**Background**
Drummers sit for hours, lean towards the drums and work both feet on pedals. They carry their seat to rehearsals and gigs in vans and set it up in the dark. We want a drum throne: a backless, round, padded stool with adjustable height and a base that folds. It sells in the middle of the market, so cost matters, but it must feel solid. We expect to make 20,000 a year.

**Goals**
- Seat top, unloaded, adjustable at least from 500 to 640 mm without steps.
- If a lock works loose, the seat must not drop.
- Play in the height adjustment no more than 2 mm, measured at the seat top at full height.
- Seat 320 to 400 mm across.
- Set up, adjusted and folded by hand, without tools.
- With the seat off, the folded base fits a bag 150 mm across and 550 mm long.

**Constraints**
- Sitter up to 130 kg. No slip or lasting bend under 1,600 N at the centre, or 1,300 N acting 60 mm off centre.
- Tipping margin of at least 1.5 with the weight 60 mm off centre in any direction.
- Feet within a 620 mm circle, to leave room for pedals and stands.
- Whole stool no more than 6 kg.
- Hand locks must hold at 3 N m and survive 5 N m.
- The seat must fit the common plain 7/8 inch (22.2 mm) seat post, so that players can change seats.
- Indoor and stage use up to 40 °C, with damp, sweat and spilt drinks.
- Our works and regular suppliers cover welding, upholstery, turning, milling, extrusion, pressing, tube bending, laser cutting, die casting, moulding of plastics, rubber and foam, joinery, powder coating and plating, and stock fasteners, springs, bearings and gas struts.

# The design

### What a leaning drummer does to a stool

The central load of 1,600 N puts 533 N on each of three feet. The harder case is 1,300 N acting 60 mm off centre. It bends the post with 1,300 × 0.06 = 78 N m, and that moment is the same all the way down to the base.

Three feet stand firm on an uneven stage, where four would rock. They tip over the line between two feet, which lies at half the foot radius. The soles bear out to 272 mm, so that line is 136 mm from the centre. The feet fit a circle of 551 mm.

### Legs that fold without loading their lock

A fixed spider base would be stiffer but can't fit a 150 mm bag. I hinge three legs on a hub at the top of a centre tube and tie their lower ends to a sliding collar with braces.

The alternative is to hinge the legs on the collar and prop them from the hub. The weight would then push along the tube, and the collar's hand screw would have to hold it. With the braces level when open, they only pull outward on the collar. Under a central load their pulls balance; a lean leaves about 340 N sideways, which the tube takes. The screw just keeps the setting.

With the lean towards one foot, that foot carries 1,300 × (1/3 + 2 × 60 / (3 × 272)) = 624 N. At the toe this acts 231 mm out from the hub pivot, and the brace lies 198 mm below it, so the brace pulls 624 × 231 / 198 = 730 N. Its net section of 9.9 × 4 mm sees 18 MPa.

Each leg is a pair of 15 × 4 mm strips. The toe lies 48 mm beyond the foot rivet, which gives 30 N m there. Over two strips with the hole taken out (288 mm³) that is 103 MPa. One strip would see over 200 MPa and would hold the brace on one side only. S355 steel leaves the pair room for a sitter who drops onto the seat. The strips straddle hub lug and brace, so every rivet is held on both sides. Shims of 0.2 mm take up the side play at hub and foot.

### Weight on a thread, not on a grip

A smooth post in a clamp is the simplest height adjustment. At a friction of 0.2 it needs 1,600 / (2 × 0.2) = 4,000 N of squeeze, while an M8 wing nut at 3 N m pulls about 3 / (0.2 × 0.008) = 1,900 N. It would also drop if the nut slackened. A pin in a row of holes holds, but has steps.

So the post is a threaded spindle. A large hand nut runs on it and rests on the flange of a bush in the hub. The pitch is 6.35 mm, so the whole stroke takes 27 turns; a 2.5 mm pitch would take 68. The lead angle is 5.7 degrees, which locks itself as long as the friction of plated steel on brass stays above 0.1; the nut's friction on the flange helps to hold it. For a quick change the user slackens the clamp, lifts spindle and nut together, and spins the nut down again.

The spindle is C45 steel, 22.2 mm across to suit the seat fitting. The thread is a shallow trapezoid with crests 2.7 mm wide, which the bush can grip. Its run-out neck of 18.3 mm, with R4 coves, sees 78 N m / 602 mm³ = 130 MPa.

The lowest seat height is a stack: hub top 278, bush flange 11, nut 31, socket 54 and seat 111 make 485 mm.

### Two bearings against wobble

The spindle is held at the hub's clamp and by a plug on its foot that slides in the tube. They are closest at full height, 51.5 mm apart, where each takes 78 / 0.0515 = 1,500 N.

Play at the plug grows by 386 / 51.5 at the seat top. A fixed plug with 0.3 mm of play would give 2.2 mm, over the limit. I therefore make it a slit sleeve that a screw draws up an 8 degree cone, and set it to 0.12 mm, which gives 0.9 mm. Acetal suits it, since nylon swells in damp and would bind at that play.

The hub's clamp is a hinged jaw that squeezes a slit nylon bush onto the crests. A slit hub would have to bend its own casting to close.

### A seat that lifts off

An aluminium bracket under the seat has a 43 mm deep socket with a slit nylon bush. The spindle's end bears on the socket's floor, so weight does not rely on the clamp. A second hinged jaw and wing nut grip the plain post; a cross bolt would not fit other makers' posts. A chromed cover with a flared mouth keeps the bush in and guides the post.

A sitter on the front edge can put 1,300 N some 130 mm off centre. That is 169 N m on a bearing 40 mm long, or 6 × 169,000 / 40² = 634 N per mm at its lower end, about 30 MPa at the peak. A thin lip 9 mm long inside the cover would pass yield at its root, where cast aluminium can crack and let the seat tilt. On the fixed half, the socket's full wall and its ribs therefore run down to 43 mm below the board, and the lip is only 4 mm long. The post presses on 2.3 mm of it, so its 2.4 mm wall sees 30 × 2.3² / 2 / (2.4² / 6) = 83 MPa, about half the metal's yield. With the jaw to the front, the jaw takes the push instead, about 634 × 20 / 2 = 6,300 N; jaw, hinge and bolt must be worked out for that before release.

The seat is a 324 mm plywood board with moulded foam over it and 16 mm round its edge, so that thighs don't meet wood. With 1 mm cloth it is 358 mm across.

### Shapes that suit 20,000 a year

- **Zinc die castings, chromed:** hub, hub jaw, collar, socket cover and handles. They need draft and even walls; the hub's seats are bored afterwards.
- **Aluminium die castings:** bracket and seat jaw, to save mass. The socket is milled parallel.
- **Press work:** leg strips, braces and lock pad, each of one thickness.
- **Turning:** spindle, brass nut insert, tube end and seat bush. Draft in a moulded seat bush would let the seat rock.
- **Moulding:** nut body, top bush, plug, collar liner and leg caps. The top bush is reamed parallel over about 38 mm.
- **Feet, pad and cover:** pressed rubber feet; moulded foam; sewn cloth, stapled under the board.

Rivets, M8 clamp bolts, screws, washers, shims, tee nuts, staples and the hinge pin are bought.

### Order of assembly

Press the hub on the tube and tighten its set screw into the tube's groove. Slide on the lined collar and set the stop rivet below it. Rivet on braces and legs, then fit caps, feet and the collar's T-bolt. Run the nut onto the spindle, add top bush and plug, and lower the whole into the tube. Pin on the jaw, fit its clamp and set the plug from below. Upholster the board, screw on the finished bracket, and clamp the seat on the post.

### Check against the brief

- **Height:** met, 485 to 656 mm against 500 to 640, stepless.
- **No drop with a loose lock:** met at seat and base; the nut is to be tested greased and shaken, as its thread needs a friction above 0.1. With the hub's clamp slack the nut carries the weight, with the seat's clamp slack the post's end does, and with the collar's screw slack the loaded braces pull themselves level.
- **Play:** met, 0.9 mm with the plug set to 0.12 mm; the 2 mm limit allows 0.26 mm, changes in the tube's bore included.
- **Seat width:** met, 358 mm (320 to 400).
- **No tools in use:** met; only resetting a worn plug needs a screwdriver.
- **Folded size:** met, about 120 mm across, or 136 mm with the hub's wing nut at its worst angle, and 462 mm long with the spindle down, for a bag of 150 by 550 mm.
- **Foot circle:** met, 551 mm of 620.
- **Tipping:** met, 136 / 60 = 2.3, where 1.5 is asked.
- **Mass:** 5.3 kg expected; to be weighed.
- **1,600 N and 1,300 N loads:** to be tested. The nylon seat bush, the collar liner and the seat clamp's grip are the doubtful places. The socket's lip must also be tested with a sitter on the front edge before release: its sum leaves out the sharp corners at the root, and a crack there would let the seat tilt.
- **Hand locks at 3 and 5 N m:** to be tested. At 5 N m the hub jaw's heel is estimated at 210 MPa, close to zinc's yield of about 220, and small corners will bed in. That is too near for an estimate, so the heel must be thickened.
- **Post fitting:** met, 22.2 mm plain, in a seat bush bored 22.3 mm.
- **Heat and damp:** the plug's play should stay open at 40 °C; to be tested. Resistance to sweat and spilt drinks isn't shown: the bare shims and oiled hinge pin need a rustproof finish.
- **Cost:** not costed; parts, plating and assembly must be priced before release.

Some weak spots stay open. Zinc settles under load, so the clamps want retightening now and then; they need spring washers. The slack collar can cock if lifted by its T handle alone; lifted by its ring it slides. A longer liner must cure that. The tube sits only about one diameter deep in the hub, and relies on collar and braces to stay its lower end; its press fit has yet to be worked out for the leaning load. The seat is thick at 111 mm, which costs some of the low end of the height range.

design.py (build123d, millimetres) builds the pieces and their assembly, and ends with product, the parts list, where each made piece names the folder of its shop programs. Its other words: bodies: what moves as one, the first standing still; joins: how the copies of a body hold; joints: a tree, each at 0 in the pose drawn; after: joints that move first; holds_by: the pair that keeps a setting, or hand, or load; lifts_off: kept on by its weight, or free to be pulled out; lifted: off the floor for this move; stops: copies that meet at the end of a range; loops: pins that close a linkage; followers: pushed along until they touch; springs: their two ends; order: each copy with the way it comes from, and how far; show: about six seconds of the product at work; set: formed after fitting; comes_out: pulls right out; seat: steadied by a rider; carries: the load of its use; yearly: how many are made in a year; spec: the ratings, loads, sizes and flows of such a product; lead: screwed in along its way. Part 1 of 2:

FILE: design.py
"""Drum throne: a round padded seat on a threaded spindle, in a folding tripod with twin-strip legs."""
from math import cos, radians, sin, sqrt, tan

from build123d import *


LEAST_DRAFT, DRAFT, CORE_DRAFT = 0.6, 1.2, 2
CORE_REACH = 70  # a side core runs right out of the piece
LEG_WAYS = (60, 180, 300)
CLAMP_WAY, LOCK_WAY, SEAT_WAY, NUT_WAY = 45, 120, 45, 9

# Legs and braces
BAR_W, BAR_T = 15, 4
RIVET_D, RIVET_HOLE, PIVOT_PLAY = 5, 5.1, 0.2
SHIM = (RIVET_D, 10, PIVOT_PLAY)  # DIN 988; fills the play beside each strip
PIVOT_R, PIVOT_Z, COLLAR_PIVOT_R = 41, 249, 33
FOLD_SWING = 43.5  # the feet meet
LEG_RUNS = ((84, 49), (56, 33), (132, 52))  # length and slope of each run, from hub rivet to foot rivet
KNEE_R, JOG_R, LEG_SPREAD = 70, 30, 13
LEG_HEAD = 6
LEG_TOP_JOG, LEG_FOOT_JOG = (14, 30), (48, 16)  # where each sideways step begins and ends, from its rivet
LEG_TAIL = 41  # beyond the foot rivet
LEG_RADII = (JOG_R, JOG_R, KNEE_R, KNEE_R, JOG_R, JOG_R)
FOOT_SLOPE = LEG_RUNS[-1][1]
LEG_REACH = sum(run * cos(radians(slope)) for run, slope in LEG_RUNS)
LEG_DROP = sum(run * sin(radians(slope)) for run, slope in LEG_RUNS)
BRACE_Z = PIVOT_Z - LEG_DROP
BRACE_L = PIVOT_R + LEG_REACH - COLLAR_PIVOT_R

# Feet
FOOT_MOUTH, FOOT_DEPTH, FOOT_TOP_W, FOOT_SOLE_W, FOOT_EDGE_R, TOE_SLOPE = 10, 28, 25, 35, 3, 55
FOOT_WAIST, FOOT_HEEL = (3, 24), 7  # outward from the foot rivet, and above the floor
TIP_WALL, TIP_FLOOR, FOOT_SQUEEZE = 2.5, 2.5, 0.5
TIP_HOLE_AT, TIP_BARB, TIP_BARB_W, TIP_BARB_L = 5, 0.5, 2.5, 3.6  # the hole lies so far inside the foot's mouth

# Centre tube
TUBE_D, TUBE_Z = 28.6, 25
TUBE_WALL, TUBE_L, STOP_HOLE, STOP_Z = 1.5, 231, 3.3, 6.5  # cold drawn, with a smooth bore
SEAT_BORE, TUBE_PRESS, TUBE_LEAD, SET_GROOVE = 28.3, 0.03, (1.5, 0.25), (2.5, 0.5)  # the turned end in the hub; lengths and depths

# Hub; heights from the leg pivots
HUB_D, HUB_TOP, HUB_BOTTOM, HUB_BELLY, HUB_END_D, CHEEK_WAY = 40, 29, -25, -10, 33, -50
LUG_W, LUG_ROOT, LUG_NOSE, LUG_REACH, LUG_BOTTOM, LUG_BLEND = 16, 12, 8, 48.5, -6.5, 1.5
HUB_BOLT_X, HUB_BOLT_Z = 21.5, 20.5
LUG_WALL, CLAMP_BORE, MOUTH_LEAD = 3, 27.2, (1, 0.5)
HUB_SEAT = TUBE_Z + TUBE_L - PIVOT_Z
SET_SCREW, SET_POINT, SET_BOSS_D, SET_BOSS_R, SET_WAY = (5, 8), 1.25, 10, 21.5, 58  # ISO 4027 M5
HINGE_X, HINGE_Y, HINGE_R, HINGE_BACK_WAY, HINGE_PIN = -2.5, 22.7, 6, 145, (5, 24)  # the pin stands clear of the body, so a punch reaches it
FORK_BASE, FORK_Z, FORK_FLARE, JAW_ROOM_X, JAW_PLAY = 5.5, (12.3, 22), 45, 1, 0.3  # the fork's gap holds the jaw's knuckle

# Clamp ears and jaws, alike on hub and seat bracket
EAR_END, EAR_Y = 9, 15  # beyond the bolt, and beside the split
BOLT, BOLT_AF, BOLT_HEAD, WASHER_8 = (8, 45), 13, 5.3, (8.4, 16, 1.6)  # ISO 4017 and ISO 7089 M8
EAR_GAP, BOLT_HOLE, HEAD_SEAT, HEAD_PLAY, JAW_SWING = 8, 8.5, 9.5, 0.3, 3
HUB_JAW_Y, SEAT_JAW_Y, JAW_CROWN_R, JAW_HEEL_R, JAW_HOLE = 17, 19, 40, 8, 9.6
SPRING_D, SPRING_WIRE, SPRING_FREE = 11.5, 1, 14
HANDLE_D, WING_T, WING_TIP_R = 15, 5, 5.5
T_HANDLE = (20, 42, 12, 12)  # the hub's length, the wings' span, and the heights of their roots and tips
WING_NUT = (23, 54, 13, 27)  # swept back, which leaves the fingers room beside the hinge

# Lower collar; heights from the brace pivots
COLLAR_D, COLLAR_TOP, COLLAR_BOTTOM, CLEVIS_REACH, CHEEK_T, CLEVIS_H, COLLAR_EDGE_R = 40, 8.5, -11, 41.5, 3.5, 17, 2
COLLAR_BORE, COLLAR_DRAFT, LOCK_BOSS_D, LOCK_BOSS_R = 31.4, 1.7, 16, 34.5
LINER_FLANGE_D, LINER_FLANGE_T, LINER_LIP = 40, 2.5, 2.5
LINER_BARB, LINER_SLIT, LINER_SLIT_WAY, SLIDE_PLAY = 0.95, 7, -45, 0.3
SNAP_ROOM = 0.3  # between the collar's underside and the liner's barb, so that it always clicks in
PAD_W, PAD_H, PAD_T, PAD_R, PAD_X, PAD_WALL = 12, 16, 2.5, 1.5, 16.6, 4
LOCK_SCREW, LOCK_HEAD, LOCK_POINT, LOCK_CAST_IN = (8, 25), 8, (5.5, 2), 7  # DIN 479 M8

# Spindle, with a 7/8-4 stub trapezoidal thread; its plain head is the common 7/8 inch seat fitting
ROD_D, PITCH, THREAD_DEPTH, THREAD_ROOT, THREAD_ANGLE = 22.2, 6.35, 1.9, 2.6, 30
ROD_L, HEAD_L, NECK_L, NECK_D, NECK_R, ROD_CHAMFER = 330, 42, 11, 18.3, 4, 1.5
SPIGOT_L, SPIGOT_TAPER, CENTRE_D = 18, 8, 9  # the cone that spreads the guide plug
THREAD_PLAY, BUSH_PLAY, PLUG_PLAY, CHROME_ROOM = 0.2, 0.2, 0.12, 0.1  # the slit bushes' play lies behind them
PLUG_TAKE_UP, PLUG_LANDS, PLUG_GROOVE, PLUG_WALL, PLUG_SLIT = 2, 4, 2, 2.2, 2.5
PLUG_SCREW, PLUG_WASHER, LOCK_WASHER = (6, 20), (6.4, 17, 3), (6.8, 11.8, 1.6)
BUSH_FLANGE_D, BUSH_FLANGE_T = 39, 11
BUSH_L, BUSH_BEARING, BUSH_SLIT, BUSH_POCKETS, BUSH_WALL, REAM_STOCK = 51, 21, 3, 12, 2.5, 0.4
KEY_R, KEY_W, KEY_WAY = 16.5, 10, 50  # the bush's key lies in a pocket of the hub, under the jaw

# Height nut
NUT_D, NUT_H, NUT_TOP_D, NUT_SHOULDER, NUT_LOBES, FLUTE_R, FLUTE_DEPTH = 53, 31, 33, 25.5, 6, 12, 2.8
NUT_BLEND, NUT_MOUTH = 5, 25
NUT_WALL, INSERT_D, INSERT_L = 3, 28, 28

# Seat; heights from the underside of the board
SEAT_Z, SEAT_D, SEAT_H, SEAT_CROWN, SEAT_TOP_R, SEAT_BOTTOM_R = 439, 358, 111, 6, 25, 20
SEAM_Z, SEAM_R, STITCH_Z, STITCH_W, STITCH_DEPTH = 93, 1.5, 87, 1, 0.3
UNDER_D, UNDER_T = 324, 3
CLOTH_T, SEAM_ALLOWANCE, WRAP_D, UNDER_HOLE = 1, 10, 262, 122
BOARD_D, BOARD_T, BOARD_EDGE_R, FOAM_SKIRT_Z, VENT_D, VENT_PCD = 324, 15, 3, 5, 8, 200
COVER_STAPLES, COVER_STAPLE_PCD, UNDER_STAPLES, UNDER_STAPLE_PCD = 54, 290, 24, 304
SEAT_SCREW, SEAT_SCREWS, SEAT_PCD, SCREW_WAY, TEE_NUT_HOLE = (6, 20), 4, 100, 5, 8

# Seat bracket; depths below the board
NOSE_D, NOSE_END_D, NOSE_DEPTH = 35.6, 31, 54
NOSE_THROAT, NOSE_MOUTH, BUSH_LEAD = 24, 27.5, (2, 1.1)  # a funnel for the spindle's head
FLANGE_D, FLANGE_T, RIB_T, RIB_KNEE, SCALLOP_R, SCALLOP_WAY = 116, 4, 3, 28, 21, 58  # the scallop leaves the fingers room at the wing nut
KNUCKLE_WAY, COVER_WAY, GATE_FLAT = 155, 290, 1.2
LOW_RIB_WAYS, DEEP_RIB_WAYS = (22, 115, KNUCKLE_WAY), (205, 250, COVER_WAY, 345)  # the low ones clear jaw and wing nut
SOCKET_D, SOCKET_DEPTH, LIP_D, LIP_DEPTH = 38.5, 43, 32, 47  # the socket's wall runs on as a lip inside the nose, kept short for strength
JAW_R, JAW_WEB, JAW_DEPTH, SEAT_BOLT_X, SEAT_BOLT_DEPTH = 22, 4, 12, 26, 38
EAR_ROOT_R, EAR_ROOT_RISE = 4, 2.5  # the seat jaw's underside rises to its ear, so that the radius there clears the nose
BOSS_R, BOSS_D, KNUCKLE_D, COVER_T, CORED_D, JAW_ROOM_R = 24.5, 11, 18, 3, 7.2, 8
HINGE_SCREW, COVER_SCREW, BOSS_THREAD = (5, 45), (5, 12), 8
SLEEVE_D, SLEEVE_WALL, SLEEVE_PLAY, SLEEVE_IN_BOSS, SLEEVE_IN_COVER = 10, 2, 0.1, 3, 1.2

HUB_TOP_Z = PIVOT_Z + HUB_TOP
NUT_Z = HUB_TOP_Z + BUSH_FLANGE_T
ROD_Z = SEAT_Z - FLANGE_T - ROD_L + SPIGOT_L  # the spindle's shoulder, its origin
THREAD_L = ROD_L - SPIGOT_L - HEAD_L - NECK_L
NECK_FLAT = NECK_L - 2 * sqrt(NECK_R ** 2 - (NECK_R - (ROD_D - NECK_D) / 2) ** 2)
INSERT_BORE = ROD_D - 2 * (THREAD_DEPTH - THREAD_PLAY)
INSERT_ROOT = PITCH - THREAD_ROOT - 2 * (THREAD_DEPTH + THREAD_PLAY) * tan(radians(THREAD_ANGLE / 2)) + THREAD_PLAY
TUBE_BORE = TUBE_D - 2 * TUBE_WALL
LINER_D, LINER_CATCH = COLLAR_BORE - SLIDE_PLAY, COLLAR_BOTTOM - SNAP_ROOM
PAD_BACK = PAD_X + PAD_T + SLIDE_PLAY
BUSH_WAIST = HUB_BOLT_Z - HUB_TOP
BUSH_BORE, BUSH_D = ROD_D + CHROME_ROOM, CLAMP_BORE - BUSH_PLAY
JAW_GRIP = BUSH_D + 0.06
SEAT_BUSH_L = LIP_DEPTH - FLANGE_T
SLEEVE_L = SOCKET_DEPTH - JAW_DEPTH + SLEEVE_IN_BOSS + SLEEVE_IN_COVER
CLEVIS_GAP = BAR_T + 2 * PIVOT_PLAY
LEG_AT_HUB = LUG_W / 2 + PIVOT_PLAY + BAR_T / 2
LEG_AT_FOOT = CLEVIS_GAP / 2 + BAR_T / 2
UP = (Align.CENTER, Align.CENTER, Align.MIN)
DOWN = (Align.CENTER, Align.CENTER, Align.MAX)


def lean(depth, draft=DRAFT):
    return abs(depth) * tan(radians(draft))


def along_x(x, z=0):
    """A plane across the x axis."""
    return Plane((x, 0, z), x_dir=(0, 1, 0), z_dir=(1, 0, 0))


def along_y(x, y, z):
    """A plane across a clamp bolt or rivet."""
    return Plane((x, y, z), x_dir=(1, 0, 0), z_dir=(0, 1, 0))


def turned(*outline):
    """A solid of revolution about z, from (radius, height) corners; a third number rounds its corner."""
    with BuildPart() as solid:
        with BuildSketch(Plane.XZ) as half:
            Polygon(*[corner[:2] for corner in outline], align=None)
            for r, z, blend in [corner for corner in outline if len(corner) == 3]:
                fillet(half.vertices().sort_by_distance((r, z))[0], blend)
        revolve(axis=Axis.Z)
    return solid.part


def drafted(x0, x1, y0, y1, z0, z1, draft=DRAFT, radius=0):
    """A block that has its full size at z0 and narrows toward z1."""
    with BuildPart() as block:
        with BuildSketch(Plane.XY.offset(z0)), Locations(((x0 + x1) / 2, (y0 + y1) / 2)):
            RectangleRounded(x1 - x0, y1 - y0, radius) if radius else Rectangle(x1 - x0, y1 - y0)
        extrude(amount=z1 - z0, taper=draft)
    return block.part


def pin(d, z0, z1, draft=DRAFT):
    """A round boss or core that is d across at z0 and narrows toward z1."""
    return turned((0, z0), (d / 2, z0), (d / 2 - lean(z1 - z0, draft), z1), (0, z1))


def waisted(d, z0, waist, z1, draft=LEAST_DRAFT):
    """A bore that two cores make, which meet where it is d across; a barrel, if the draft is negative."""
    return turned((0, z0), (d / 2 + lean(waist - z0, draft), z0), (d / 2, waist), (d / 2 + lean(z1 - waist, draft), z1), (0, z1))


def wedge(width, z0, waist, z1, draft=LEAST_DRAFT):
    """A blade along +x that widens both ways from its waist; it narrows, if the draft is negative."""
    with BuildPart() as blade:
        with BuildSketch(Plane.YZ):
            Polygon(*[(side * (width / 2 + lean(z - waist, draft)), z) for side in (1, -1) for z in (z0, waist, z1)[::side]], align=None)
        extrude(amount=CORE_REACH)
    return blade.part


def thread_turn(r_tip, tip, r_mouth):
    """One right-hand turn of a trapezoidal groove, which starts on +x at z = 0."""
    mouth = tip + 2 * lean(r_mouth - r_tip, THREAD_ANGLE / 2)
    with BuildPart() as groove:
        with BuildLine() as helix:
            Helix(PITCH, PITCH, r_tip)
        with BuildSketch(Plane.XZ):
            Polygon((r_tip, -tip / 2), (r_mouth, -mouth / 2), (r_mouth, mouth / 2), (r_tip, tip / 2), align=None)
        sweep(path=helix.line, is_frenet=True)
    return groove.part


def bolt_core(x, z):
    """The clamp bolt's way through the fixed ear, with the pocket that keeps its head from turning."""
    with BuildPart() as core:
        with BuildSketch(along_y(x, -HEAD_SEAT, z)):
            RegularPolygon((BOLT_AF + HEAD_PLAY) / 2, 6, major_radius=False)
        extrude(amount=-CORE_REACH, taper=-DRAFT)
        with Locations(along_y(x, 0, z)):
            add(pin(BOLT_HOLE + lean(HEAD_SEAT), -HEAD_SEAT, 1 - EAR_GAP / 2))
    return core.part


def jaw_heel(x, y):
    """Where a jaw's back runs into its ear, beside the washer at x, y."""
    return Vector(x - WASHER_8[1] / 2 - 0.5, y - 2)


def drawn_jaw(plan, side, x, y, z, root=None):
    """A jaw from its plan and side view, drafted along the clamp bolt at x, z. Its ear is crowned at y, so the washer bears at the bolt."""
    with BuildPart() as jaw:
        with BuildSketch() as outline:
            Polygon((0, EAR_GAP / 2), (x + EAR_END, EAR_GAP / 2), (x + EAR_END - lean(y, CORE_DRAFT), y + 1), (0, y + 1), align=None)
            with Locations((x, y - JAW_CROWN_R)):
                Circle(JAW_CROWN_R, mode=Mode.INTERSECT)
            add(plan)
            fillet(outline.vertices().sort_by_distance(jaw_heel(x, y))[0], JAW_HEEL_R)
            Circle(JAW_GRIP / 2, mode=Mode.SUBTRACT)
        extrude(amount=CORE_REACH, both=True)
        with BuildSketch(Plane.XZ) as view:
            Polygon(*side, align=None)
            if root:
                fillet(view.vertices().sort_by_distance(root)[0], EAR_ROOT_R)
        extrude(amount=HUB_D, dir=(0, 1, 0), taper=LEAST_DRAFT, mode=Mode.INTERSECT)
        with Locations(along_y(x - 0.3, 0, z)):
            add(pin(JAW_HOLE, EAR_GAP / 2, y + 1, -CORE_DRAFT), mode=Mode.SUBTRACT)
    return jaw.part


# Tripod

TUBE_END_D, TUBE_END_L = SEAT_BORE + TUBE_PRESS, HUB_SEAT - HUB_BOTTOM - MOUTH_LEAD[0] / 2


def make_tube():
    """Its upper end is turned to a light press fit, with a lead-in and a groove for the set screw's point."""
    r, end, bore, (lead, lead_depth) = TUBE_D / 2, TUBE_END_D / 2, TUBE_BORE / 2, TUBE_LEAD
    with BuildPart() as tube:
        add(turned((bore, 0), (r, 0), (r, TUBE_L - TUBE_END_L - 0.3), (end, TUBE_L - TUBE_END_L), (end, TUBE_L - lead), (end - lead_depth, TUBE_L), (bore, TUBE_L)))
        with Locations((0, 0, PIVOT_Z - TUBE_Z - SET_GROOVE[0] / 2)):
            add(make_ring(TUBE_END_D - 2 * SET_GROOVE[1], TUBE_D, SET_GROOVE[0]), mode=Mode.SUBTRACT)
        with Locations(along_x(0, STOP_Z)):  # for the stop rivet
            Cylinder(STOP_HOLE / 2, TUBE_D, align=UP, mode=Mode.SUBTRACT)
    return tube.part


SET_SCREW_WAY = Rot(0, 0, SET_WAY) * along_x(0).location
LUG_WAY = LEG_WAYS[0] - CLAMP_WAY
FORK_R, FORK_FRONT = HINGE_R + 0.4, HINGE_X + HINGE_R + 0.7


def hub_lug():
    """One leg's lug, along +x; its cheeks flare into the hub's body."""
    with BuildPart() as lug:
        with BuildSketch(Plane.XZ) as side:
            Polygon((0, LUG_BOTTOM), (LUG_REACH - lean(LUG_BOTTOM, 3), LUG_BOTTOM), (LUG_REACH, 0), (LUG_REACH - lean(LUG_NOSE, 3), LUG_NOSE),
                    (HUB_D / 2, LUG_ROOT), (0, LUG_ROOT), align=None)
            fillet(side.vertices().filter_by(lambda v: v.X > PIVOT_R and abs(v.Y) > 1), 4)
        extrude(amount=LUG_W, both=True)
        with BuildSketch() as plan:
            Circle(HUB_D / 2 - 0.5)
            nose = lean(LUG_W / 4, LUG_WAY)  # its corners are eased; the gate lies on one
            Polygon((0, -LUG_W / 2), (LUG_REACH - nose, -LUG_W / 2), (LUG_REACH + nose, 0), (LUG_REACH - nose, LUG_W / 2), (0, LUG_W / 2), align=None)
            fillet(plan.vertices().filter_by(lambda v: v.X < HUB_D / 2 and abs(v.Y) > 1), 2 * LUG_BLEND)
        extrude(amount=LUG_ROOT + 1, both=True, taper=DRAFT, mode=Mode.INTERSECT)
    return lug.part


def hinge_boss():
    """Carries the jaw's pin; a buttress runs from it into the hub's wall"""
    hinge, back = Vector(HINGE_X, HINGE_Y), Vector(1, 0).rotate(Axis.Z, HINGE_BACK_WAY)
    with BuildPart() as boss:
        with BuildSketch():
            Polygon((0, 0), hinge, hinge + back * (HINGE_R + 0.5), back * (HUB_D / 2 - 0.1), align=None)
            with Locations(hinge):
                Circle(HINGE_R + lean(HUB_TOP))
        extrude(amount=HUB_TOP, taper=DRAFT)
        split(bisect_by=Plane.XY.offset(FORK_BASE).rotated((LEAST_DRAFT, 0, 0)))
    return boss.part


def fork_gap():
    """The room between the two lugs of the jaw's hinge; the hub's wall runs on behind it. A side core forms it along +y."""
    with BuildPart() as gap:
        with BuildSketch():
            with Locations((HINGE_X, HINGE_Y)):
                Circle(FORK_R)
                Polygon((0, -FORK_R), (HUB_D, -FORK_R), (HUB_D, HUB_D), (-FORK_R - lean(HUB_D, FORK_FLARE), HUB_D), (0.1 - FORK_R, -1), align=None)
        extrude(amount=HUB_TOP)
        with Locations(along_y(0, 0, 0)):
            add(drafted(-HUB_D, FORK_FRONT + 2, -FORK_Z[1] - 0.1, 0.1 - FORK_Z[0], HINGE_Y + HINGE_R + 1, 0, LEAST_DRAFT), mode=Mode.INTERSECT)
    return gap.part

def hub_blank():
    """The hub as cast, but for its bore; the clamp's ear points along +x."""
    r, pocket, ear, gap = HUB_D / 2, LUG_W / 2 - LUG_WALL, EAR_Y + lean(HUB_BOLT_Z, LEAST_DRAFT), EAR_GAP / 2 + lean(HUB_TOP - HUB_BOLT_Z + 4)
    with BuildPart() as hollow:  # under each lug
        add(drafted(r - 3, LUG_REACH - LUG_WALL, -pocket, pocket, LUG_BOTTOM, LUG_ROOT, CORE_DRAFT, 1.5))
        add(Pos(0, 0, -2.5) * hub_lug(), mode=Mode.INTERSECT)
        add(pin(HUB_D, LUG_BOTTOM, LUG_ROOT, -DRAFT), mode=Mode.SUBTRACT)
    reach = HUB_BOLT_X + EAR_END + 0.3
    with BuildPart() as hub:
        with BuildSketch() as plan:
            Circle(r)
            Polygon((r * cos(radians(CHEEK_WAY)), r * sin(radians(CHEEK_WAY))), (reach, 2 - ear), (reach, 1.5), (0, 1.5), align=None)
            fillet(plan.vertices().group_by(Axis.X)[-1].sort_by(Axis.Y)[0], 1.5)
        extrude(amount=HUB_TOP, taper=LEAST_DRAFT)
        add(drafted(JAW_ROOM_X, HUB_D, -gap, HUB_D, HUB_TOP, LUG_ROOT), mode=Mode.SUBTRACT)  # room for the jaw
        add(hinge_boss())
        add(fork_gap(), mode=Mode.SUBTRACT)
        with BuildSketch(Plane.XZ):
            with BuildLine():
                belly = (r - lean(HUB_BELLY), HUB_BELLY)
                Polyline((HUB_END_D / 2, HUB_BOTTOM), (0, HUB_BOTTOM), (0, 0), (r, 0), belly)
                TangentArc(belly, (HUB_END_D / 2, HUB_BOTTOM), tangent=(-lean(1), -1))
            make_face()
        revolve(axis=Axis.Z)
        with PolarLocations(0, len(LEG_WAYS), LUG_WAY):
            add(hub_lug())
            add(hollow.part, mode=Mode.SUBTRACT)
        with BuildSketch() as pocket_plan:  # under the ear
            Polygon((r - 8, 1.5 - EAR_Y), (reach - 2.5, 3.7 - EAR_Y), (reach - 2.5, -1.3), (r - 1, -4), align=None)
            Circle(r + 0.1, mode=Mode.SUBTRACT)
            fillet(pocket_plan.vertices(), 0.9)
        extrude(amount=LUG_ROOT - 1.5, taper=CORE_DRAFT, mode=Mode.SUBTRACT)
        with PolarLocations(0, 1, KEY_WAY):  # for the bush's key
            add(drafted(0, KEY_R + 0.5, -KEY_W / 2 - 0.4, KEY_W / 2 + 0.4, LUG_ROOT, HUB_TOP - BUSH_BEARING - JAW_PLAY, CORE_DRAFT, 0.6), mode=Mode.SUBTRACT)
        add(pin(CLAMP_BORE + 1, HUB_TOP, HUB_TOP - 1, 45), mode=Mode.SUBTRACT)
        with Locations(SET_SCREW_WAY):
            add(turned((0, 0), (SET_BOSS_D / 2, 0), (SET_BOSS_D / 2, SET_BOSS_R - lean(SET_BOSS_D / 2, CORE_DRAFT)), (0, SET_BOSS_R)))
        add(bolt_core(HUB_BOLT_X, HUB_BOLT_Z), mode=Mode.SUBTRACT)
    return hub.part

def make_hub():
    seat, bore, (lead, lead_depth) = SEAT_BORE / 2, CLAMP_BORE / 2, MOUTH_LEAD
    with BuildPart() as hub:
        add(hub_blank())
        add(turned((0, HUB_BOTTOM), (seat + lead_depth, HUB_BOTTOM), (seat, HUB_BOTTOM + lead), (seat, HUB_SEAT), (bore, HUB_SEAT), (bore, HUB_TOP), (0, HUB_TOP)),
            mode=Mode.SUBTRACT)
        with Locations((HINGE_X, HINGE_Y)):
            Cylinder(HINGE_PIN[0] / 2, HUB_TOP, align=UP, mode=Mode.SUBTRACT)
        with Locations(SET_SCREW_WAY):
            Cylinder(SET_SCREW[0] / 2, HUB_D, align=UP, mode=Mode.SUBTRACT)
        with PolarLocations(PIVOT_R, len(LEG_WAYS), LUG_WAY):
            Cylinder(RIVET_HOLE / 2, LUG_W, rotation=(90, 0, 0), mode=Mode.SUBTRACT)
    return hub.part


def hub_jaw_plan():
    hinge, heel = Vector(HINGE_X, HINGE_Y), jaw_heel(HUB_BOLT_X, HUB_JAW_Y)
    with BuildSketch() as plan:
        Polygon((JAW_ROOM_X + 1, EAR_GAP), (heel.X, EAR_GAP), heel, hinge + Vector(HINGE_R - 0.1, 0).rotate(Axis.Z, 50), hinge,
                (JAW_ROOM_X + 0.5, HINGE_Y - HINGE_R / 2), align=None)
        with Locations(hinge):
            Circle(HINGE_R)
    return plan.sketch


def hub_jaw_blank():
    """Swings on the hub's pin and presses the top bush on the spindle; its knuckle passes under the upper lug. As cast"""
    low, high, knuckle = FORK_Z[0], HUB_TOP - JAW_PLAY, FORK_Z[1] - 0.1
    side = ((-HUB_D, low), (HUB_D, low), (HUB_D, high), (FORK_FRONT, high), (FORK_FRONT, knuckle), (-HUB_D, knuckle))
    return drawn_jaw(hub_jaw_plan(), side, HUB_BOLT_X, HUB_JAW_Y, HUB_BOLT_Z)


def make_hub_jaw():
    with BuildPart() as jaw:
        add(hub_jaw_blank())
        with Locations((HINGE_X, HINGE_Y)):
            Cylinder(RIVET_HOLE / 2, HUB_TOP, align=UP, mode=Mode.SUBTRACT)
    return jaw.part


def pad_pocket():
    """Holds the lock pad, and keys the liner by its flat"""
    half = PAD_W / 2 + SLIDE_PLAY + lean(PAD_H, COLLAR_DRAFT)
    return drafted(0, PAD_BACK + lean(PAD_H, COLLAR_DRAFT), -half, half, COLLAR_TOP, -PAD_H / 2, COLLAR_DRAFT, 0.8)


def collar_blank():
    """The lower collar as cast, but for the T-bolt's hole; that lies along +x."""
    r, half = COLLAR_D / 2, CLEVIS_GAP / 2 + CHEEK_T
    with BuildPart() as clevis:
        for z in (CLEVIS_H / 2, -CLEVIS_H / 2):
            add(drafted(0, CLEVIS_REACH, -half, half, 0, z))
        fillet(clevis.edges().filter_by(Axis.Y).filter_by(lambda e: e.center().X > r and abs(e.center().Z) > 1), 3)
        for z in (CLEVIS_H, -CLEVIS_H):
            add(drafted(r + 2.5, 2 * CLEVIS_REACH, -CLEVIS_GAP / 2, CLEVIS_GAP / 2, 0, z, -CORE_DRAFT), mode=Mode.SUBTRACT)
    with BuildPart() as collar:
        add(turned((0, COLLAR_BOTTOM), (r - lean(COLLAR_BOTTOM), COLLAR_BOTTOM, COLLAR_EDGE_R), (r, 0), (r - lean(COLLAR_TOP), COLLAR_TOP), (0, COLLAR_TOP)))
        with PolarLocations(0, len(LEG_WAYS), LEG_WAYS[0] - LOCK_WAY):
            add(clevis.part)
        with Locations(along_x(0)):
            Cylinder(LOCK_BOSS_D / 2, LOCK_BOSS_R, align=UP)
        for z in (COLLAR_TOP, COLLAR_BOTTOM):
            add(drafted(0, PAD_BACK + PAD_WALL, -PAD_W / 2 - PAD_WALL - 0.5, PAD_W / 2 + PAD_WALL + 0.5, 0, z, radius=2))
        add(waisted(COLLAR_BORE, COLLAR_BOTTOM, 0, COLLAR_TOP, COLLAR_DRAFT), mode=Mode.SUBTRACT)
        add(pad_pocket(), mode=Mode.SUBTRACT)
    return collar.part


def make_collar():
    with BuildPart() as collar:
        add(collar_blank())
        with Locations(along_x(0)):
            Cylinder(LOCK_SCREW[0] / 2, LOCK_BOSS_R, align=UP, mode=Mode.SUBTRACT)
        with PolarLocations(COLLAR_PIVOT_R, len(LEG_WAYS), LEG_WAYS[0] - LOCK_WAY):
            Cylinder(RIVET_HOLE / 2, BAR_W, rotation=(90, 0, 0), mode=Mode.SUBTRACT)
    return collar.part


def make_liner():
    """Slit, so that it snaps into the collar and the T-bolt can close it on the tube."""
    r, top, low = LINER_D / 2, COLLAR_TOP + LINER_FLANGE_T, COLLAR_BOTTOM - LINER_LIP
    with BuildPart() as liner:
        add(turned((0, low), (r - 0.2, low), (r + LINER_BARB, COLLAR_BOTTOM - 1), (r + LINER_BARB, LINER_CATCH), (r, LINER_CATCH),
                   (r, COLLAR_TOP, 0.4), (LINER_FLANGE_D / 2, COLLAR_TOP), (LINER_FLANGE_D / 2 - lean(LINER_FLANGE_T), top), (0, top)))
        with Locations((0, 0, COLLAR_TOP)):  # the flat that the pad bears on
            Box(PAD_X, PAD_W, PAD_H, align=(Align.MIN, Align.CENTER, Align.MAX))
        add(waisted(TUBE_D, low, 0, top), mode=Mode.SUBTRACT)
        add(Rot(0, 0, LINER_SLIT_WAY) * wedge(LINER_SLIT, low, 0, top), mode=Mode.SUBTRACT)
    return liner.part


def make_lock_pad():
    """Spreads the T-bolt's thrust, so that it neither crushes the liner nor dents the tube"""
    with BuildPart() as plate:
        with BuildSketch():
            RectangleRounded(PAD_W, PAD_H, PAD_R)
        extrude(amount=PAD_T)
    return plate.part


def leg_path(side):
    """Corners of a strip's centre line, from the hub rivet; side is 1 or -1."""
    ways = [Vector(cos(radians(slope)), 0, -sin(radians(slope))) for _, slope in LEG_RUNS]
    knee = ways[0] * LEG_RUNS[0][0]
    foot = Vector(LEG_REACH, 0, -LEG_DROP)
    spine = [(ways[0] * -LEG_HEAD, LEG_AT_HUB), (ways[0] * LEG_TOP_JOG[0], LEG_AT_HUB), (ways[0] * LEG_TOP_JOG[1], LEG_SPREAD),
             (knee, LEG_SPREAD), (knee + ways[1] * LEG_RUNS[1][0], LEG_SPREAD), (foot - ways[2] * LEG_FOOT_JOG[0], LEG_SPREAD),
             (foot - ways[2] * LEG_FOOT_JOG[1], LEG_AT_FOOT), (foot + ways[2] * LEG_TAIL, LEG_AT_FOOT)]
    return [point + Vector(0, side * y, 0) for point, y in spine]


def make_leg_strip(side):
    path = leg_path(side)
    with BuildPart() as strip:
        with BuildLine() as line:
            FilletPolyline(*path, radius=LEG_RADII)
        with BuildSketch(Plane(path[0], x_dir=(0, 1, 0), z_dir=path[1] - path[0])):
            Rectangle(BAR_T, BAR_W)
        sweep(path=line.line)
        with Locations((0, 0, 0), (LEG_REACH, 0, -LEG_DROP), Pos(LEG_REACH, 0, -LEG_DROP) * TIP_PLACE * Pos(0, 0, -TIP_HOLE_AT)):
            Cylinder(RIVET_HOLE / 2, 4 * LEG_SPREAD, rotation=(90, 0, 0), mode=Mode.SUBTRACT)
    return strip.part


def make_brace():
    with BuildPart() as brace:
        with BuildSketch():
            with Locations((BRACE_L / 2, 0)):
                SlotCenterToCenter(BRACE_L, BAR_W)
            with Locations((0, 0), (BRACE_L, 0)):
                Circle(RIVET_HOLE / 2, mode=Mode.SUBTRACT)
        extrude(amount=BAR_T / 2, both=True)
    return brace.part


TIP_X, TIP_Y = BAR_W / 2 + TIP_WALL, LEG_AT_FOOT + BAR_T / 2 + TIP_WALL
TIP_L = LEG_TAIL - FOOT_MOUTH + TIP_FLOOR
TAIL_HOLES = (LEG_TAIL, LEG_TAIL - FOOT_MOUTH - TIP_HOLE_AT)  # from a strip's lower end
TIP_PLACE = Rot(0, FOOT_SLOPE - 90, 0) * Pos(0, 0, -FOOT_MOUTH)  # the foot's mouth, from the foot rivet


def tip_pockets():
    """Room for the two strips, less the lanes under the barbs; and those lanes, which are open outward."""
    room, barb_y, catch = lean(TIP_L - TIP_FLOOR, 0.5), LEG_AT_FOOT + BAR_T / 2 - TIP_BARB, -TIP_HOLE_AT - TIP_BARB_L / 2
    with BuildPart() as lanes:
        add(drafted(-TIP_BARB_W / 2, TIP_BARB_W / 2, barb_y, 2 * TIP_Y, catch, -TIP_L - 1, -0.5))
        mirror(about=Plane.XZ)
    with BuildPart() as barbs:
        with BuildSketch(Plane.YZ):
            Polygon((barb_y, catch), (TIP_Y, catch), (TIP_Y, catch + TIP_BARB_L), (barb_y + TIP_BARB + room, catch + TIP_BARB_L), align=None)
        extrude(amount=TIP_BARB_W / 2, both=True)
        mirror(about=Plane.XZ)
    with BuildPart() as pockets:
        with Locations((0, LEG_AT_FOOT), (0, -LEG_AT_FOOT)):
            add(drafted(-BAR_W / 2 - room, BAR_W / 2 + room, -BAR_T / 2 - room, BAR_T / 2 + room, 0, TIP_FLOOR - TIP_L, 0.5))
        add([barbs.part, lanes.part], mode=Mode.SUBTRACT)
    return pockets.part, lanes.part


def make_leg_tip():
    """A cap that snaps into a hole in each strip and keeps the steel from cutting through the foot"""
    with BuildPart() as tip:
        add(drafted(-TIP_X, TIP_X, -TIP_Y, TIP_Y, 0, -TIP_L, LEAST_DRAFT, 2))
        add(tip_pockets(), mode=Mode.SUBTRACT)
    return tip.part


def foot_pocket():
    x, y = (half - lean(TIP_L, LEAST_DRAFT) - FOOT_SQUEEZE for half in (TIP_X, TIP_Y))
    return TIP_PLACE * drafted(-x, x, -y, y, -TIP_L, CORE_REACH, -LEAST_DRAFT, 1.5)


def make_foot():
    """A rubber wedge; its origin is the foot rivet."""
    outer, inner = ((TIP_PLACE * Pos(way * FOOT_DEPTH / 2, 0, 0)).position for way in (1, -1))
    toe = outer.X + (outer.Z + BRACE_Z) / tan(radians(TOE_SLOPE))
    with BuildPart() as foot:
        with BuildSketch(Plane.XZ) as side:
            Polygon((inner.X, inner.Z), (FOOT_WAIST[0], FOOT_WAIST[1] - BRACE_Z), (FOOT_HEEL, -BRACE_Z), (toe, -BRACE_Z), (outer.X, outer.Z), align=None)
            fillet(side.vertices().sort_by(Axis.X)[1], 25)
        extrude(amount=FOOT_SOLE_W, both=True)
        with BuildSketch(Plane.YZ):
            Polygon((-FOOT_SOLE_W / 2, -BRACE_Z), (FOOT_SOLE_W / 2, -BRACE_Z), (FOOT_TOP_W / 2, outer.Z), (-FOOT_TOP_W / 2, outer.Z), align=None)
        extrude(amount=toe, both=True, mode=Mode.INTERSECT)
        fillet(foot.edges().filter_by(lambda e: abs(e.center().Y) > 1 or not inner.X + 1 < e.center().X < FOOT_HEEL - 1), FOOT_EDGE_R)
        add(foot_pocket(), mode=Mode.SUBTRACT)
    return foot.part


# Spindle and height nut

def spigot_r(depth):
    """The cone's radius, so far below the spindle's shoulder."""
    return NECK_D / 2 - lean(depth, SPIGOT_TAPER)


def make_spindle():
    r, neck, top, waist = ROD_D / 2, NECK_D / 2, ROD_L - SPIGOT_L, THREAD_L + NECK_L / 2
    with BuildPart() as cove:
        with BuildSketch(Plane.XZ), Locations((neck + NECK_R, waist)):
            SlotCenterToCenter(NECK_FLAT, 2 * NECK_R, rotation=90)
        revolve(axis=Axis.Z)
    with BuildPart() as rod:
        add(turned((0, -SPIGOT_L), (spigot_r(SPIGOT_L), -SPIGOT_L), (neck, 0), (r - 1, 0), (r, 1), (r, waist), (0, waist)))
        add(cove.part, mode=Mode.SUBTRACT)
        groove = thread_turn(r - THREAD_DEPTH, THREAD_ROOT, r + 0.5)
        add([Pos(0, 0, k * PITCH) * groove for k in range(-1, round(THREAD_L / PITCH) + 1)], mode=Mode.SUBTRACT)
        add(turned((0, waist), (r, waist), (r, top - ROD_CHAMFER), (r - ROD_CHAMFER, top), (0, top)) - cove.part)
        with Locations((0, 0, -SPIGOT_L)):  # the plug screw's thread, behind a 60 degree centre
            Cylinder(PLUG_SCREW[0] / 2, PLUG_SCREW[1], align=UP, mode=Mode.SUBTRACT)
            add(pin(CENTRE_D, 0, CENTRE_D / 2, 30), mode=Mode.SUBTRACT)
    return rod.part


def make_nut_insert():
    """The height nut's thread, knurled outside"""
    bore, root = INSERT_BORE / 2, ROD_D / 2 + THREAD_PLAY
    with BuildPart() as insert:
        add(turned((bore, 0), (INSERT_D / 2, 0), (INSERT_D / 2, INSERT_L), (bore, INSERT_L)))
        groove = thread_turn(root, INSERT_ROOT, bore - 0.5)
        add([Pos(0, 0, k * PITCH) * groove for k in range(-1, round(INSERT_L / PITCH) + 1)], mode=Mode.SUBTRACT)
    return insert.part


def nut_form(inset):
    """The height nut's lobed outside, or the room that lies so far inside it."""
    r = NUT_D / 2 - inset
    with BuildPart() as form:
        add(turned((0, 0), (r, 0), (r - lean(NUT_SHOULDER), NUT_SHOULDER - inset / 2, NUT_BLEND - inset), (NUT_TOP_D / 2 - inset / 3, NUT_H - inset), (0, NUT_H - inset)))
        with PolarLocations(NUT_D / 2 - FLUTE_DEPTH + FLUTE_R, NUT_LOBES, 180 / NUT_LOBES):
            add(pin(2 * (FLUTE_R + inset), 0, NUT_H, -DRAFT), mode=Mode.SUBTRACT)
    return form.part


def make_height_nut():
    with BuildPart() as hollow:  # six pockets between boss and skirt
        add(nut_form(NUT_WALL))
        add(pin(INSERT_D + 2 * NUT_WALL - 0.5, 0, NUT_H, -0.5), mode=Mode.SUBTRACT)
        with PolarLocations(0, NUT_LOBES, 180 / NUT_LOBES):
            add(drafted(0, NUT_D, -NUT_WALL / 2, NUT_WALL / 2, NUT_H, 0, 0.6), mode=Mode.SUBTRACT)
    with BuildPart() as nut:
        add(nut_form(0))
        add(hollow.part, mode=Mode.SUBTRACT)
        Cylinder(INSERT_D / 2, INSERT_L, align=UP, mode=Mode.SUBTRACT)
        add(pin(NUT_MOUTH, INSERT_L, NUT_H, -CORE_DRAFT), mode=Mode.SUBTRACT)
    return nut.part


def top_bush_blank():
    """Its flange carries the height nut, its slit sleeve grips the crests, its skirt stops the plug. As moulded; the key lies along +x."""
    r, flange, skirt = BUSH_D / 2, BUSH_FLANGE_D / 2, (TUBE_BORE - SLIDE_PLAY) / 2
    with BuildPart() as bush:
        add(turned((0, BUSH_FLANGE_T), (flange - lean(BUSH_FLANGE_T), BUSH_FLANGE_T), (flange, 0), (r, 0), (r, -BUSH_BEARING),
                   (skirt, -BUSH_BEARING), (skirt - lean(BUSH_L - BUSH_BEARING, LEAST_DRAFT), -BUSH_L), (0, -BUSH_L)))
        with Locations((0, 0, -BUSH_BEARING)):  # with the jaw swung open, the key lifts out past it
            Box(KEY_R, KEY_W, BUSH_BEARING + LUG_ROOT - HUB_TOP, align=(Align.MIN, Align.CENTER, Align.MIN))
        add(waisted(BUSH_BORE - REAM_STOCK, -BUSH_L, BUSH_WAIST, BUSH_FLANGE_T), mode=Mode.SUBTRACT)
        with Locations(*PolarLocations(flange - BUSH_WALL - 1.2, BUSH_POCKETS, -KEY_WAY).locations[1:]):
            add(drafted(-1.2, 1.2, -2.6, 2.6, BUSH_FLANGE_T, BUSH_WALL, DRAFT, 1), mode=Mode.SUBTRACT)
        add(Rot(0, 0, -KEY_WAY) * wedge(BUSH_SLIT, -BUSH_L, BUSH_WAIST, BUSH_FLANGE_T), mode=Mode.SUBTRACT)  # faces the clamp's split
    return bush.part


def make_top_bush():
    """Reamed parallel, so that the spindle can't pivot in it."""
    with BuildPart() as bush:
        add(top_bush_blank())
        Cylinder(BUSH_BORE / 2, 2 * BUSH_L, mode=Mode.SUBTRACT)
    return bush.part


def plug_bore(past=0):
    return pin(2 * spigot_r(PLUG_TAKE_UP) + 2 * lean(past, SPIGOT_TAPER), past - PLUG_TAKE_UP, -SPIGOT_L - PLUG_TAKE_UP, SPIGOT_TAPER)

def make_plug():
    """A slit acetal sleeve that its screw draws up the spindle's cone; set at assembly and after wear, with play left for warmth and damp"""
    r, top, low = (TUBE_BORE - PLUG_PLAY) / 2, -PLUG_TAKE_UP, -SPIGOT_L - PLUG_TAKE_UP
    step, half = (SPIGOT_L + PLUG_GROOVE) / PLUG_LANDS, PLUG_GROOVE / 2
    with BuildPart() as plug:
        add(turned((0, top), (spigot_r(top), top), (r - 0.3, top - 0.1), (r, top - 0.5), (r, low + 1), (r - 0.6, low + 0.15), (spigot_r(low), low), (0, low)))
        for z in (top + half - step * k for k in range(1, PLUG_LANDS)):  # grooves keep the wall even and hold grease
            root = spigot_r(z) + PLUG_WALL
            add(turned((root, z - half + 0.2, 0.5), (r + 1, z - half), (r + 1, z + half), (root, z + half - 0.2, 0.5)), mode=Mode.SUBTRACT)
        add(plug_bore(), mode=Mode.SUBTRACT)
        with Locations(along_y(0, 0, 0)):
            add(drafted(-PLUG_SLIT / 2, PLUG_SLIT / 2, 0, 2 * SPIGOT_L, r, 0), mode=Mode.SUBTRACT)
    return plug.part


# Handles

def handle_blank(length, span, root, tip):
    """A hub along z, with two rounded wings along x."""
    with BuildPart() as handle:
        with BuildSketch(Plane.XZ):
            SlotCenterPoint(((span / 2 - WING_TIP_R) / 2, (root + tip) / 2), (0, root), 2 * WING_TIP_R)
        extrude(amount=WING_T / 2, both=True)
        fillet(handle.edges().filter_by(Plane.XZ), WING_T / 2 - 0.1)
        split(bisect_by=Plane.YZ)
        mirror(about=Plane.YZ)
        with BuildSketch(Plane.XZ) as hub:
            r, ease = HANDLE_D / 2, lean(HANDLE_D / 2)
            Polygon((0, -ease / 2), (r, ease / 2), (r, root), (r - 0.5, length - ease), (0, length), align=None)
            fillet(hub.vertices().sort_by_distance((HANDLE_D, length))[0], 1.5)
        revolve(axis=Axis.Z)
    return handle.part


def make_wing_nut():
    with BuildPart() as nut:
        add(handle_blank(*WING_NUT))
        Cylinder(BOLT[0] / 2, 3 * WING_NUT[0], mode=Mode.SUBTRACT)
    return nut.part


def make_t_handle():
    with BuildPart() as handle:
        add(handle_blank(*T_HANDLE))
        with Locations((0, 0, LOCK_CAST_IN)):
            add(make_lock_screw(), mode=Mode.SUBTRACT)
    return handle.part


# Seat bracket

SEAT_EAR_DEPTH, NOSE_ROOM = SEAT_BOLT_DEPTH + EAR_END - 0.5, NOSE_D / 2 + 0.5

KNUCKLE_X, KNUCKLE_Y = BOSS_R * cos(radians(KNUCKLE_WAY)), BOSS_R * sin(radians(KNUCKLE_WAY))


def bracket_rib(depth):
    with BuildPart() as rib:
        with BuildSketch(Plane.XZ):
            Polygon((0, 0), (0, -depth), (RIB_KNEE, -depth), (FLANGE_D / 2 - 2, -FLANGE_T), (FLANGE_D / 2 - 2, 0), align=None)
        extrude(amount=RIB_T, both=True)
        add(wedge(RIB_T + 2 * lean(depth), -depth, 0, 1, -DRAFT), mode=Mode.INTERSECT)
    return rib.part


def bracket_blank():
    """The seat bracket as cast, but for its bore and the threads of its two small screws"""
    gap, reach = EAR_GAP / 2 - lean(SEAT_BOLT_DEPTH - JAW_DEPTH - 4), SEAT_BOLT_X + EAR_END + 1
    with BuildPart() as jaw_room:
        add(drafted(-FLANGE_D, FLANGE_D, -gap, SOCKET_D, -JAW_DEPTH, -LIP_DEPTH - 1, -DRAFT))
        fillet(jaw_room.edges().filter_by(Axis.X).group_by(Axis.Z)[-1], JAW_ROOM_R)
        with Locations((KNUCKLE_X, KNUCKLE_Y)):
            add(pin(KNUCKLE_D + 1, -JAW_DEPTH, -SOCKET_DEPTH, -CORE_DRAFT))
    with BuildPart() as bracket:
        add(drafted(NOSE_ROOM - 4.5, reach, -EAR_Y - 0.8, 0, 0, -SEAT_EAR_DEPTH, radius=2))  # the ear hangs low, so that the wing nut clears the board
        add(pin(2 * NOSE_ROOM, -SOCKET_DEPTH, -LIP_DEPTH, -CORE_DRAFT), mode=Mode.SUBTRACT)
        add(drafted(0, reach, -EAR_Y - 0.8, 0, 0, -SOCKET_DEPTH, radius=2))
        add([pin(SOCKET_D + 1, 0, -SOCKET_DEPTH), pin(LIP_D, -SOCKET_DEPTH, -LIP_DEPTH)])
        for ways, depth in ((LOW_RIB_WAYS, JAW_DEPTH - 1), (DEEP_RIB_WAYS, SOCKET_DEPTH - 1)):
            add([Rot(0, 0, way) * bracket_rib(depth) for way in ways])
        add(jaw_room.part, mode=Mode.SUBTRACT)
        with BuildSketch() as flange:
            Circle(FLANGE_D / 2)
            with PolarLocations(FLANGE_D / 2, 1, SCALLOP_WAY):
                Circle(SCALLOP_R, mode=Mode.SUBTRACT)
            fillet(flange.vertices().filter_by(lambda v: v.Y > 1), FLANGE_T)
            split(bisect_by=Plane.YZ.offset(FLANGE_D / 2 - GATE_FLAT), keep=Keep.BOTTOM)
        extrude(amount=-FLANGE_T, taper=CORE_DRAFT)
        with Locations((KNUCKLE_X, KNUCKLE_Y)):  # the hinge sleeve is let into its boss
            add(pin(KNUCKLE_D, 0, -JAW_DEPTH))
            add(pin(SLEEVE_D + SLEEVE_PLAY, -JAW_DEPTH, SLEEVE_IN_BOSS - JAW_DEPTH, 0.5), mode=Mode.SUBTRACT)
        with PolarLocations(BOSS_R, 1, COVER_WAY):
            add(drafted(-BOSS_D, BOSS_D / 2, -BOSS_D / 2, BOSS_D / 2, 0, -SOCKET_DEPTH, radius=BOSS_D / 2 - 0.5))
            add(drafted(-CORED_D, CORED_D / 2, -CORED_D / 2, CORED_D / 2, 0, BOSS_THREAD - SOCKET_DEPTH, 1.5, CORED_D / 2 - 0.5), mode=Mode.SUBTRACT)
        add(drafted(NOSE_ROOM - 3, reach - 3, 2.5 - EAR_Y, -gap - 3, 0, BOLT_AF / 2 + 2.5 - SEAT_BOLT_DEPTH, CORE_DRAFT, 1.2), mode=Mode.SUBTRACT)
        with PolarLocations(SEAT_PCD / 2, SEAT_SCREWS, SCREW_WAY):
            add(pin(SEAT_SCREW[0] + 0.6, 0, -FLANGE_T, -CORE_DRAFT), mode=Mode.SUBTRACT)
        add(bolt_core(SEAT_BOLT_X, -SEAT_BOLT_DEPTH), mode=Mode.SUBTRACT)
    return bracket.part


def make_bracket():
    with BuildPart() as bracket:
        add(bracket_blank())
        with Locations((0, 0, -FLANGE_T)):
            Cylinder(CLAMP_BORE / 2, LIP_DEPTH, align=DOWN, mode=Mode.SUBTRACT)
        with Locations(*[Rot(0, 0, way) * Pos(BOSS_R, 0) for way in (KNUCKLE_WAY, COVER_WAY)]):
            Cylinder(COVER_SCREW[0] / 2, SOCKET_DEPTH, align=DOWN, mode=Mode.SUBTRACT)
    return bracket.part


def seat_jaw_plan():
    with BuildSketch() as plan:
        Circle(JAW_R)
        split(bisect_by=Plane.XZ.offset(-EAR_GAP / 2 - 2), keep=Keep.BOTTOM)
        with Locations((KNUCKLE_X, KNUCKLE_Y)):
            Circle(KNUCKLE_D / 2)
        fillet(plan.vertices().sort_by(Axis.Y)[-1], KNUCKLE_D / 3)
    return plan.sketch


def seat_jaw_pocket():
    """Hollows the gusset above the ear, from the inner side."""
    x, z = NOSE_ROOM - 3, EAR_END - 1 - SEAT_BOLT_DEPTH
    with BuildPart() as pocket:
        with BuildSketch(Plane.XZ.offset(-EAR_GAP / 2)) as mouth:
            Polygon((x, z), (SEAT_BOLT_X + EAR_END - JAW_WEB, z), (x, -JAW_DEPTH - JAW_WEB - 1), align=None)
            fillet(mouth.vertices(), 2.5)
        extrude(amount=SEAT_JAW_Y - JAW_WEB - EAR_GAP / 2, dir=(0, 1, 0), taper=CORE_DRAFT)
    return pocket.part


def seat_jaw_blank():
    """The half of the socket that swings. It presses midway along the spindle's head, between the bolt below and the hinge's boss above. As cast"""
    high, low, reach = -JAW_DEPTH - 0.1, 0.1 - SOCKET_DEPTH, SEAT_BOLT_X + EAR_END + 1
    root = (NOSE_ROOM, low + EAR_ROOT_RISE)
    side = ((-reach, low), (0, low), root, (NOSE_ROOM, -SEAT_EAR_DEPTH), (reach, -SEAT_EAR_DEPTH), (reach, EAR_END - SEAT_BOLT_DEPTH), (NOSE_ROOM - 3, high), (-reach, high))
    with BuildPart() as jaw:
        add(drawn_jaw(seat_jaw_plan(), side, SEAT_BOLT_X, SEAT_JAW_Y, -SEAT_BOLT_DEPTH, root))
        add(seat_jaw_pocket(), mode=Mode.SUBTRACT)
    return jaw.part


def make_seat_jaw():
    with BuildPart() as jaw:
        add(seat_jaw_blank())
        with Locations((KNUCKLE_X, KNUCKLE_Y)):
            Cylinder((SLEEVE_D + SLEEVE_PLAY) / 2, SOCKET_DEPTH, align=DOWN, mode=Mode.SUBTRACT)
    return jaw.part


def make_hinge_sleeve():
    return make_ring(SLEEVE_D - 2 * SLEEVE_WALL, SLEEVE_D, SLEEVE_L)


def make_seat_bush():
    """A slit sleeve between socket and spindle head, parallel so that the seat can't rock on it, with a lead-in below"""
    bore, (lead, lead_depth) = BUSH_BORE / 2, BUSH_LEAD
    with BuildPart() as bush:
        add(turned((bore + lead_depth, 0), (BUSH_D / 2, 0), (BUSH_D / 2, SEAT_BUSH_L), (bore, SEAT_BUSH_L), (bore, lead)))
        Box(BUSH_D, BUSH_SLIT, SEAT_BUSH_L, align=(Align.MIN, Align.CENTER, Align.MIN), mode=Mode.SUBTRACT)
    return bush.part


BUSH_FLOOR = SOCKET_DEPTH - LIP_DEPTH - JAW_PLAY


def cover_bore():
    """The cup that sits on the socket's lip; its floor keeps the bush in."""
    return pin(LIP_D + 0.2, 0, BUSH_FLOOR)


def make_bush_cover():
    """The bright nose that shows below the seat, with a lug for the hinge sleeve and one for its screw."""
    r, nose = NOSE_D / 2, SOCKET_DEPTH - NOSE_DEPTH
    with BuildPart() as cover:
        with BuildSketch():
            for way, width in ((KNUCKLE_WAY, KNUCKLE_D), (COVER_WAY, BOSS_D + 1)):
                with PolarLocations(BOSS_R / 2, 1, way):
                    SlotCenterToCenter(BOSS_R, width)
        extrude(amount=-COVER_T, taper=DRAFT)
        add(turned((0, 0), (r, 0), (r - lean(BUSH_FLOOR), BUSH_FLOOR - 1, 6), (NOSE_END_D / 2, nose, 1), (NOSE_MOUTH / 2, nose),
                   (NOSE_THROAT / 2, BUSH_FLOOR - 1), (NOSE_THROAT / 2 - lean(1), BUSH_FLOOR), (0, BUSH_FLOOR)))
        add(cover_bore(), mode=Mode.SUBTRACT)
        with Locations(*[Rot(0, 0, way) * Pos(BOSS_R, 0) for way in (KNUCKLE_WAY, COVER_WAY)]):
            add(pin(COVER_SCREW[0] + 0.5, 0, -COVER_T, -CORE_DRAFT), mode=Mode.SUBTRACT)
        with Locations((KNUCKLE_X, KNUCKLE_Y)):
            add(pin(SLEEVE_D + SLEEVE_PLAY, 0, -SLEEVE_IN_COVER), mode=Mode.SUBTRACT)
    return cover.part


# Seat

def pad(grow=0):
    """The upholstered shape, or one that lies so far outside it."""
    r, top = SEAT_D / 2 + grow, SEAT_H + grow
    with BuildPart() as shape:
        with BuildSketch(Plane.XZ) as half:
            with BuildLine():
                shoulder = (r - lean(SEAT_H, 1), top - SEAT_CROWN)
                Polyline((0, top), (0, -CLOTH_T - grow), (r, -CLOTH_T - grow), shoulder)
                TangentArc((0, top), shoulder, tangent=(1, 0))
            make_face()
            fillet(half.vertices().sort_by_distance((r, 0))[0], SEAT_BOTTOM_R + grow)
            fillet(half.vertices().sort_by_distance((r, top))[0], SEAT_TOP_R + grow)
        revolve(axis=Axis.Z)
    return shape.part


def make_cushion():
    with BuildPart() as cushion:
        add(pad(-CLOTH_T))
        split(bisect_by=Plane.XY.offset(FOAM_SKIRT_Z))
        Cylinder(BOARD_D / 2, BOARD_T, align=UP, mode=Mode.SUBTRACT)
    return cushion.part


def panel(side, grow=0):
    """The pad above (1) or below (-1) the seam, where the cloth rolls inward."""
    with BuildPart() as half:
        add(pad(grow))
        split(bisect_by=Plane.XY.offset(SEAM_Z - side * grow), keep=Keep.TOP if side > 0 else Keep.BOTTOM)
        fillet(half.faces().filter_by(Plane.XY).sort_by_distance((0, 0, SEAM_Z))[0].edges(), SEAM_R + grow)
    return half.part


SEAM_D = SEAT_D - 2 * (SEAM_R + SEAM_ALLOWANCE) - 5  # the allowances' cut edges


def sewn_panel(side):
    """Top and band are sewn face to face and turned, so both allowances lie inside, bedded in the foam."""
    with BuildPart() as cloth:
        add(panel(side))
        add(panel(side, -CLOTH_T), mode=Mode.SUBTRACT)
        with Locations((0, 0, SEAM_Z)):
            Cylinder(SEAM_D / 2, 4 * CLOTH_T, mode=Mode.SUBTRACT)
    return cloth.part


def make_cover_top():
    return sewn_panel(1)


def make_cover_band():
    """A strip sewn into a ring, topstitched, drawn tight round the foam and gathered under the board; its pleats are left out"""
    with BuildPart() as stitching:
        with Locations((0, 0, STITCH_Z)):
            Cylinder(SEAT_D, STITCH_W)
        Box(SEAT_D, STITCH_W, 2 * STITCH_Z, align=(Align.MIN, Align.CENTER, Align.CENTER))  # the seam that closes the ring
        add(pad(-STITCH_DEPTH), mode=Mode.SUBTRACT)
    with BuildPart() as band:
        add(sewn_panel(-1))
        add(stitching.part, mode=Mode.SUBTRACT)
        Cylinder(WRAP_D / 2, SEAT_H, mode=Mode.SUBTRACT)
    return band.part


def make_under_cover():
    return make_ring(UNDER_HOLE, UNDER_D, UNDER_T)


def make_board():
    with BuildPart() as board:
        Cylinder(BOARD_D / 2, BOARD_T, align=UP)
        fillet(board.edges().group_by(Axis.Z)[0], BOARD_EDGE_R)
        with PolarLocations(SEAT_PCD / 2, SEAT_SCREWS, SCREW_WAY):
            Cylinder(TEE_NUT_HOLE / 2, BOARD_T, align=UP, mode=Mode.SUBTRACT)
        with PolarLocations(VENT_PCD / 2, SEAT_SCREWS):
            Cylinder(VENT_D / 2, BOARD_T, align=UP, mode=Mode.SUBTRACT)
    return board.part


# Springs and standard parts

PAN_HEAD, BUTTON_HEAD = (12, 4.6), (9.5, 2.75)  # ISO 7045 M6 and ISO 7380 M5
RIVET_HEAD, RIVET_BORE, RIVET_ROLL, RIVET_TAIL, PIN_SLOT = (9, 1.5), 3.5, (7.5, 1), 3, 0.6
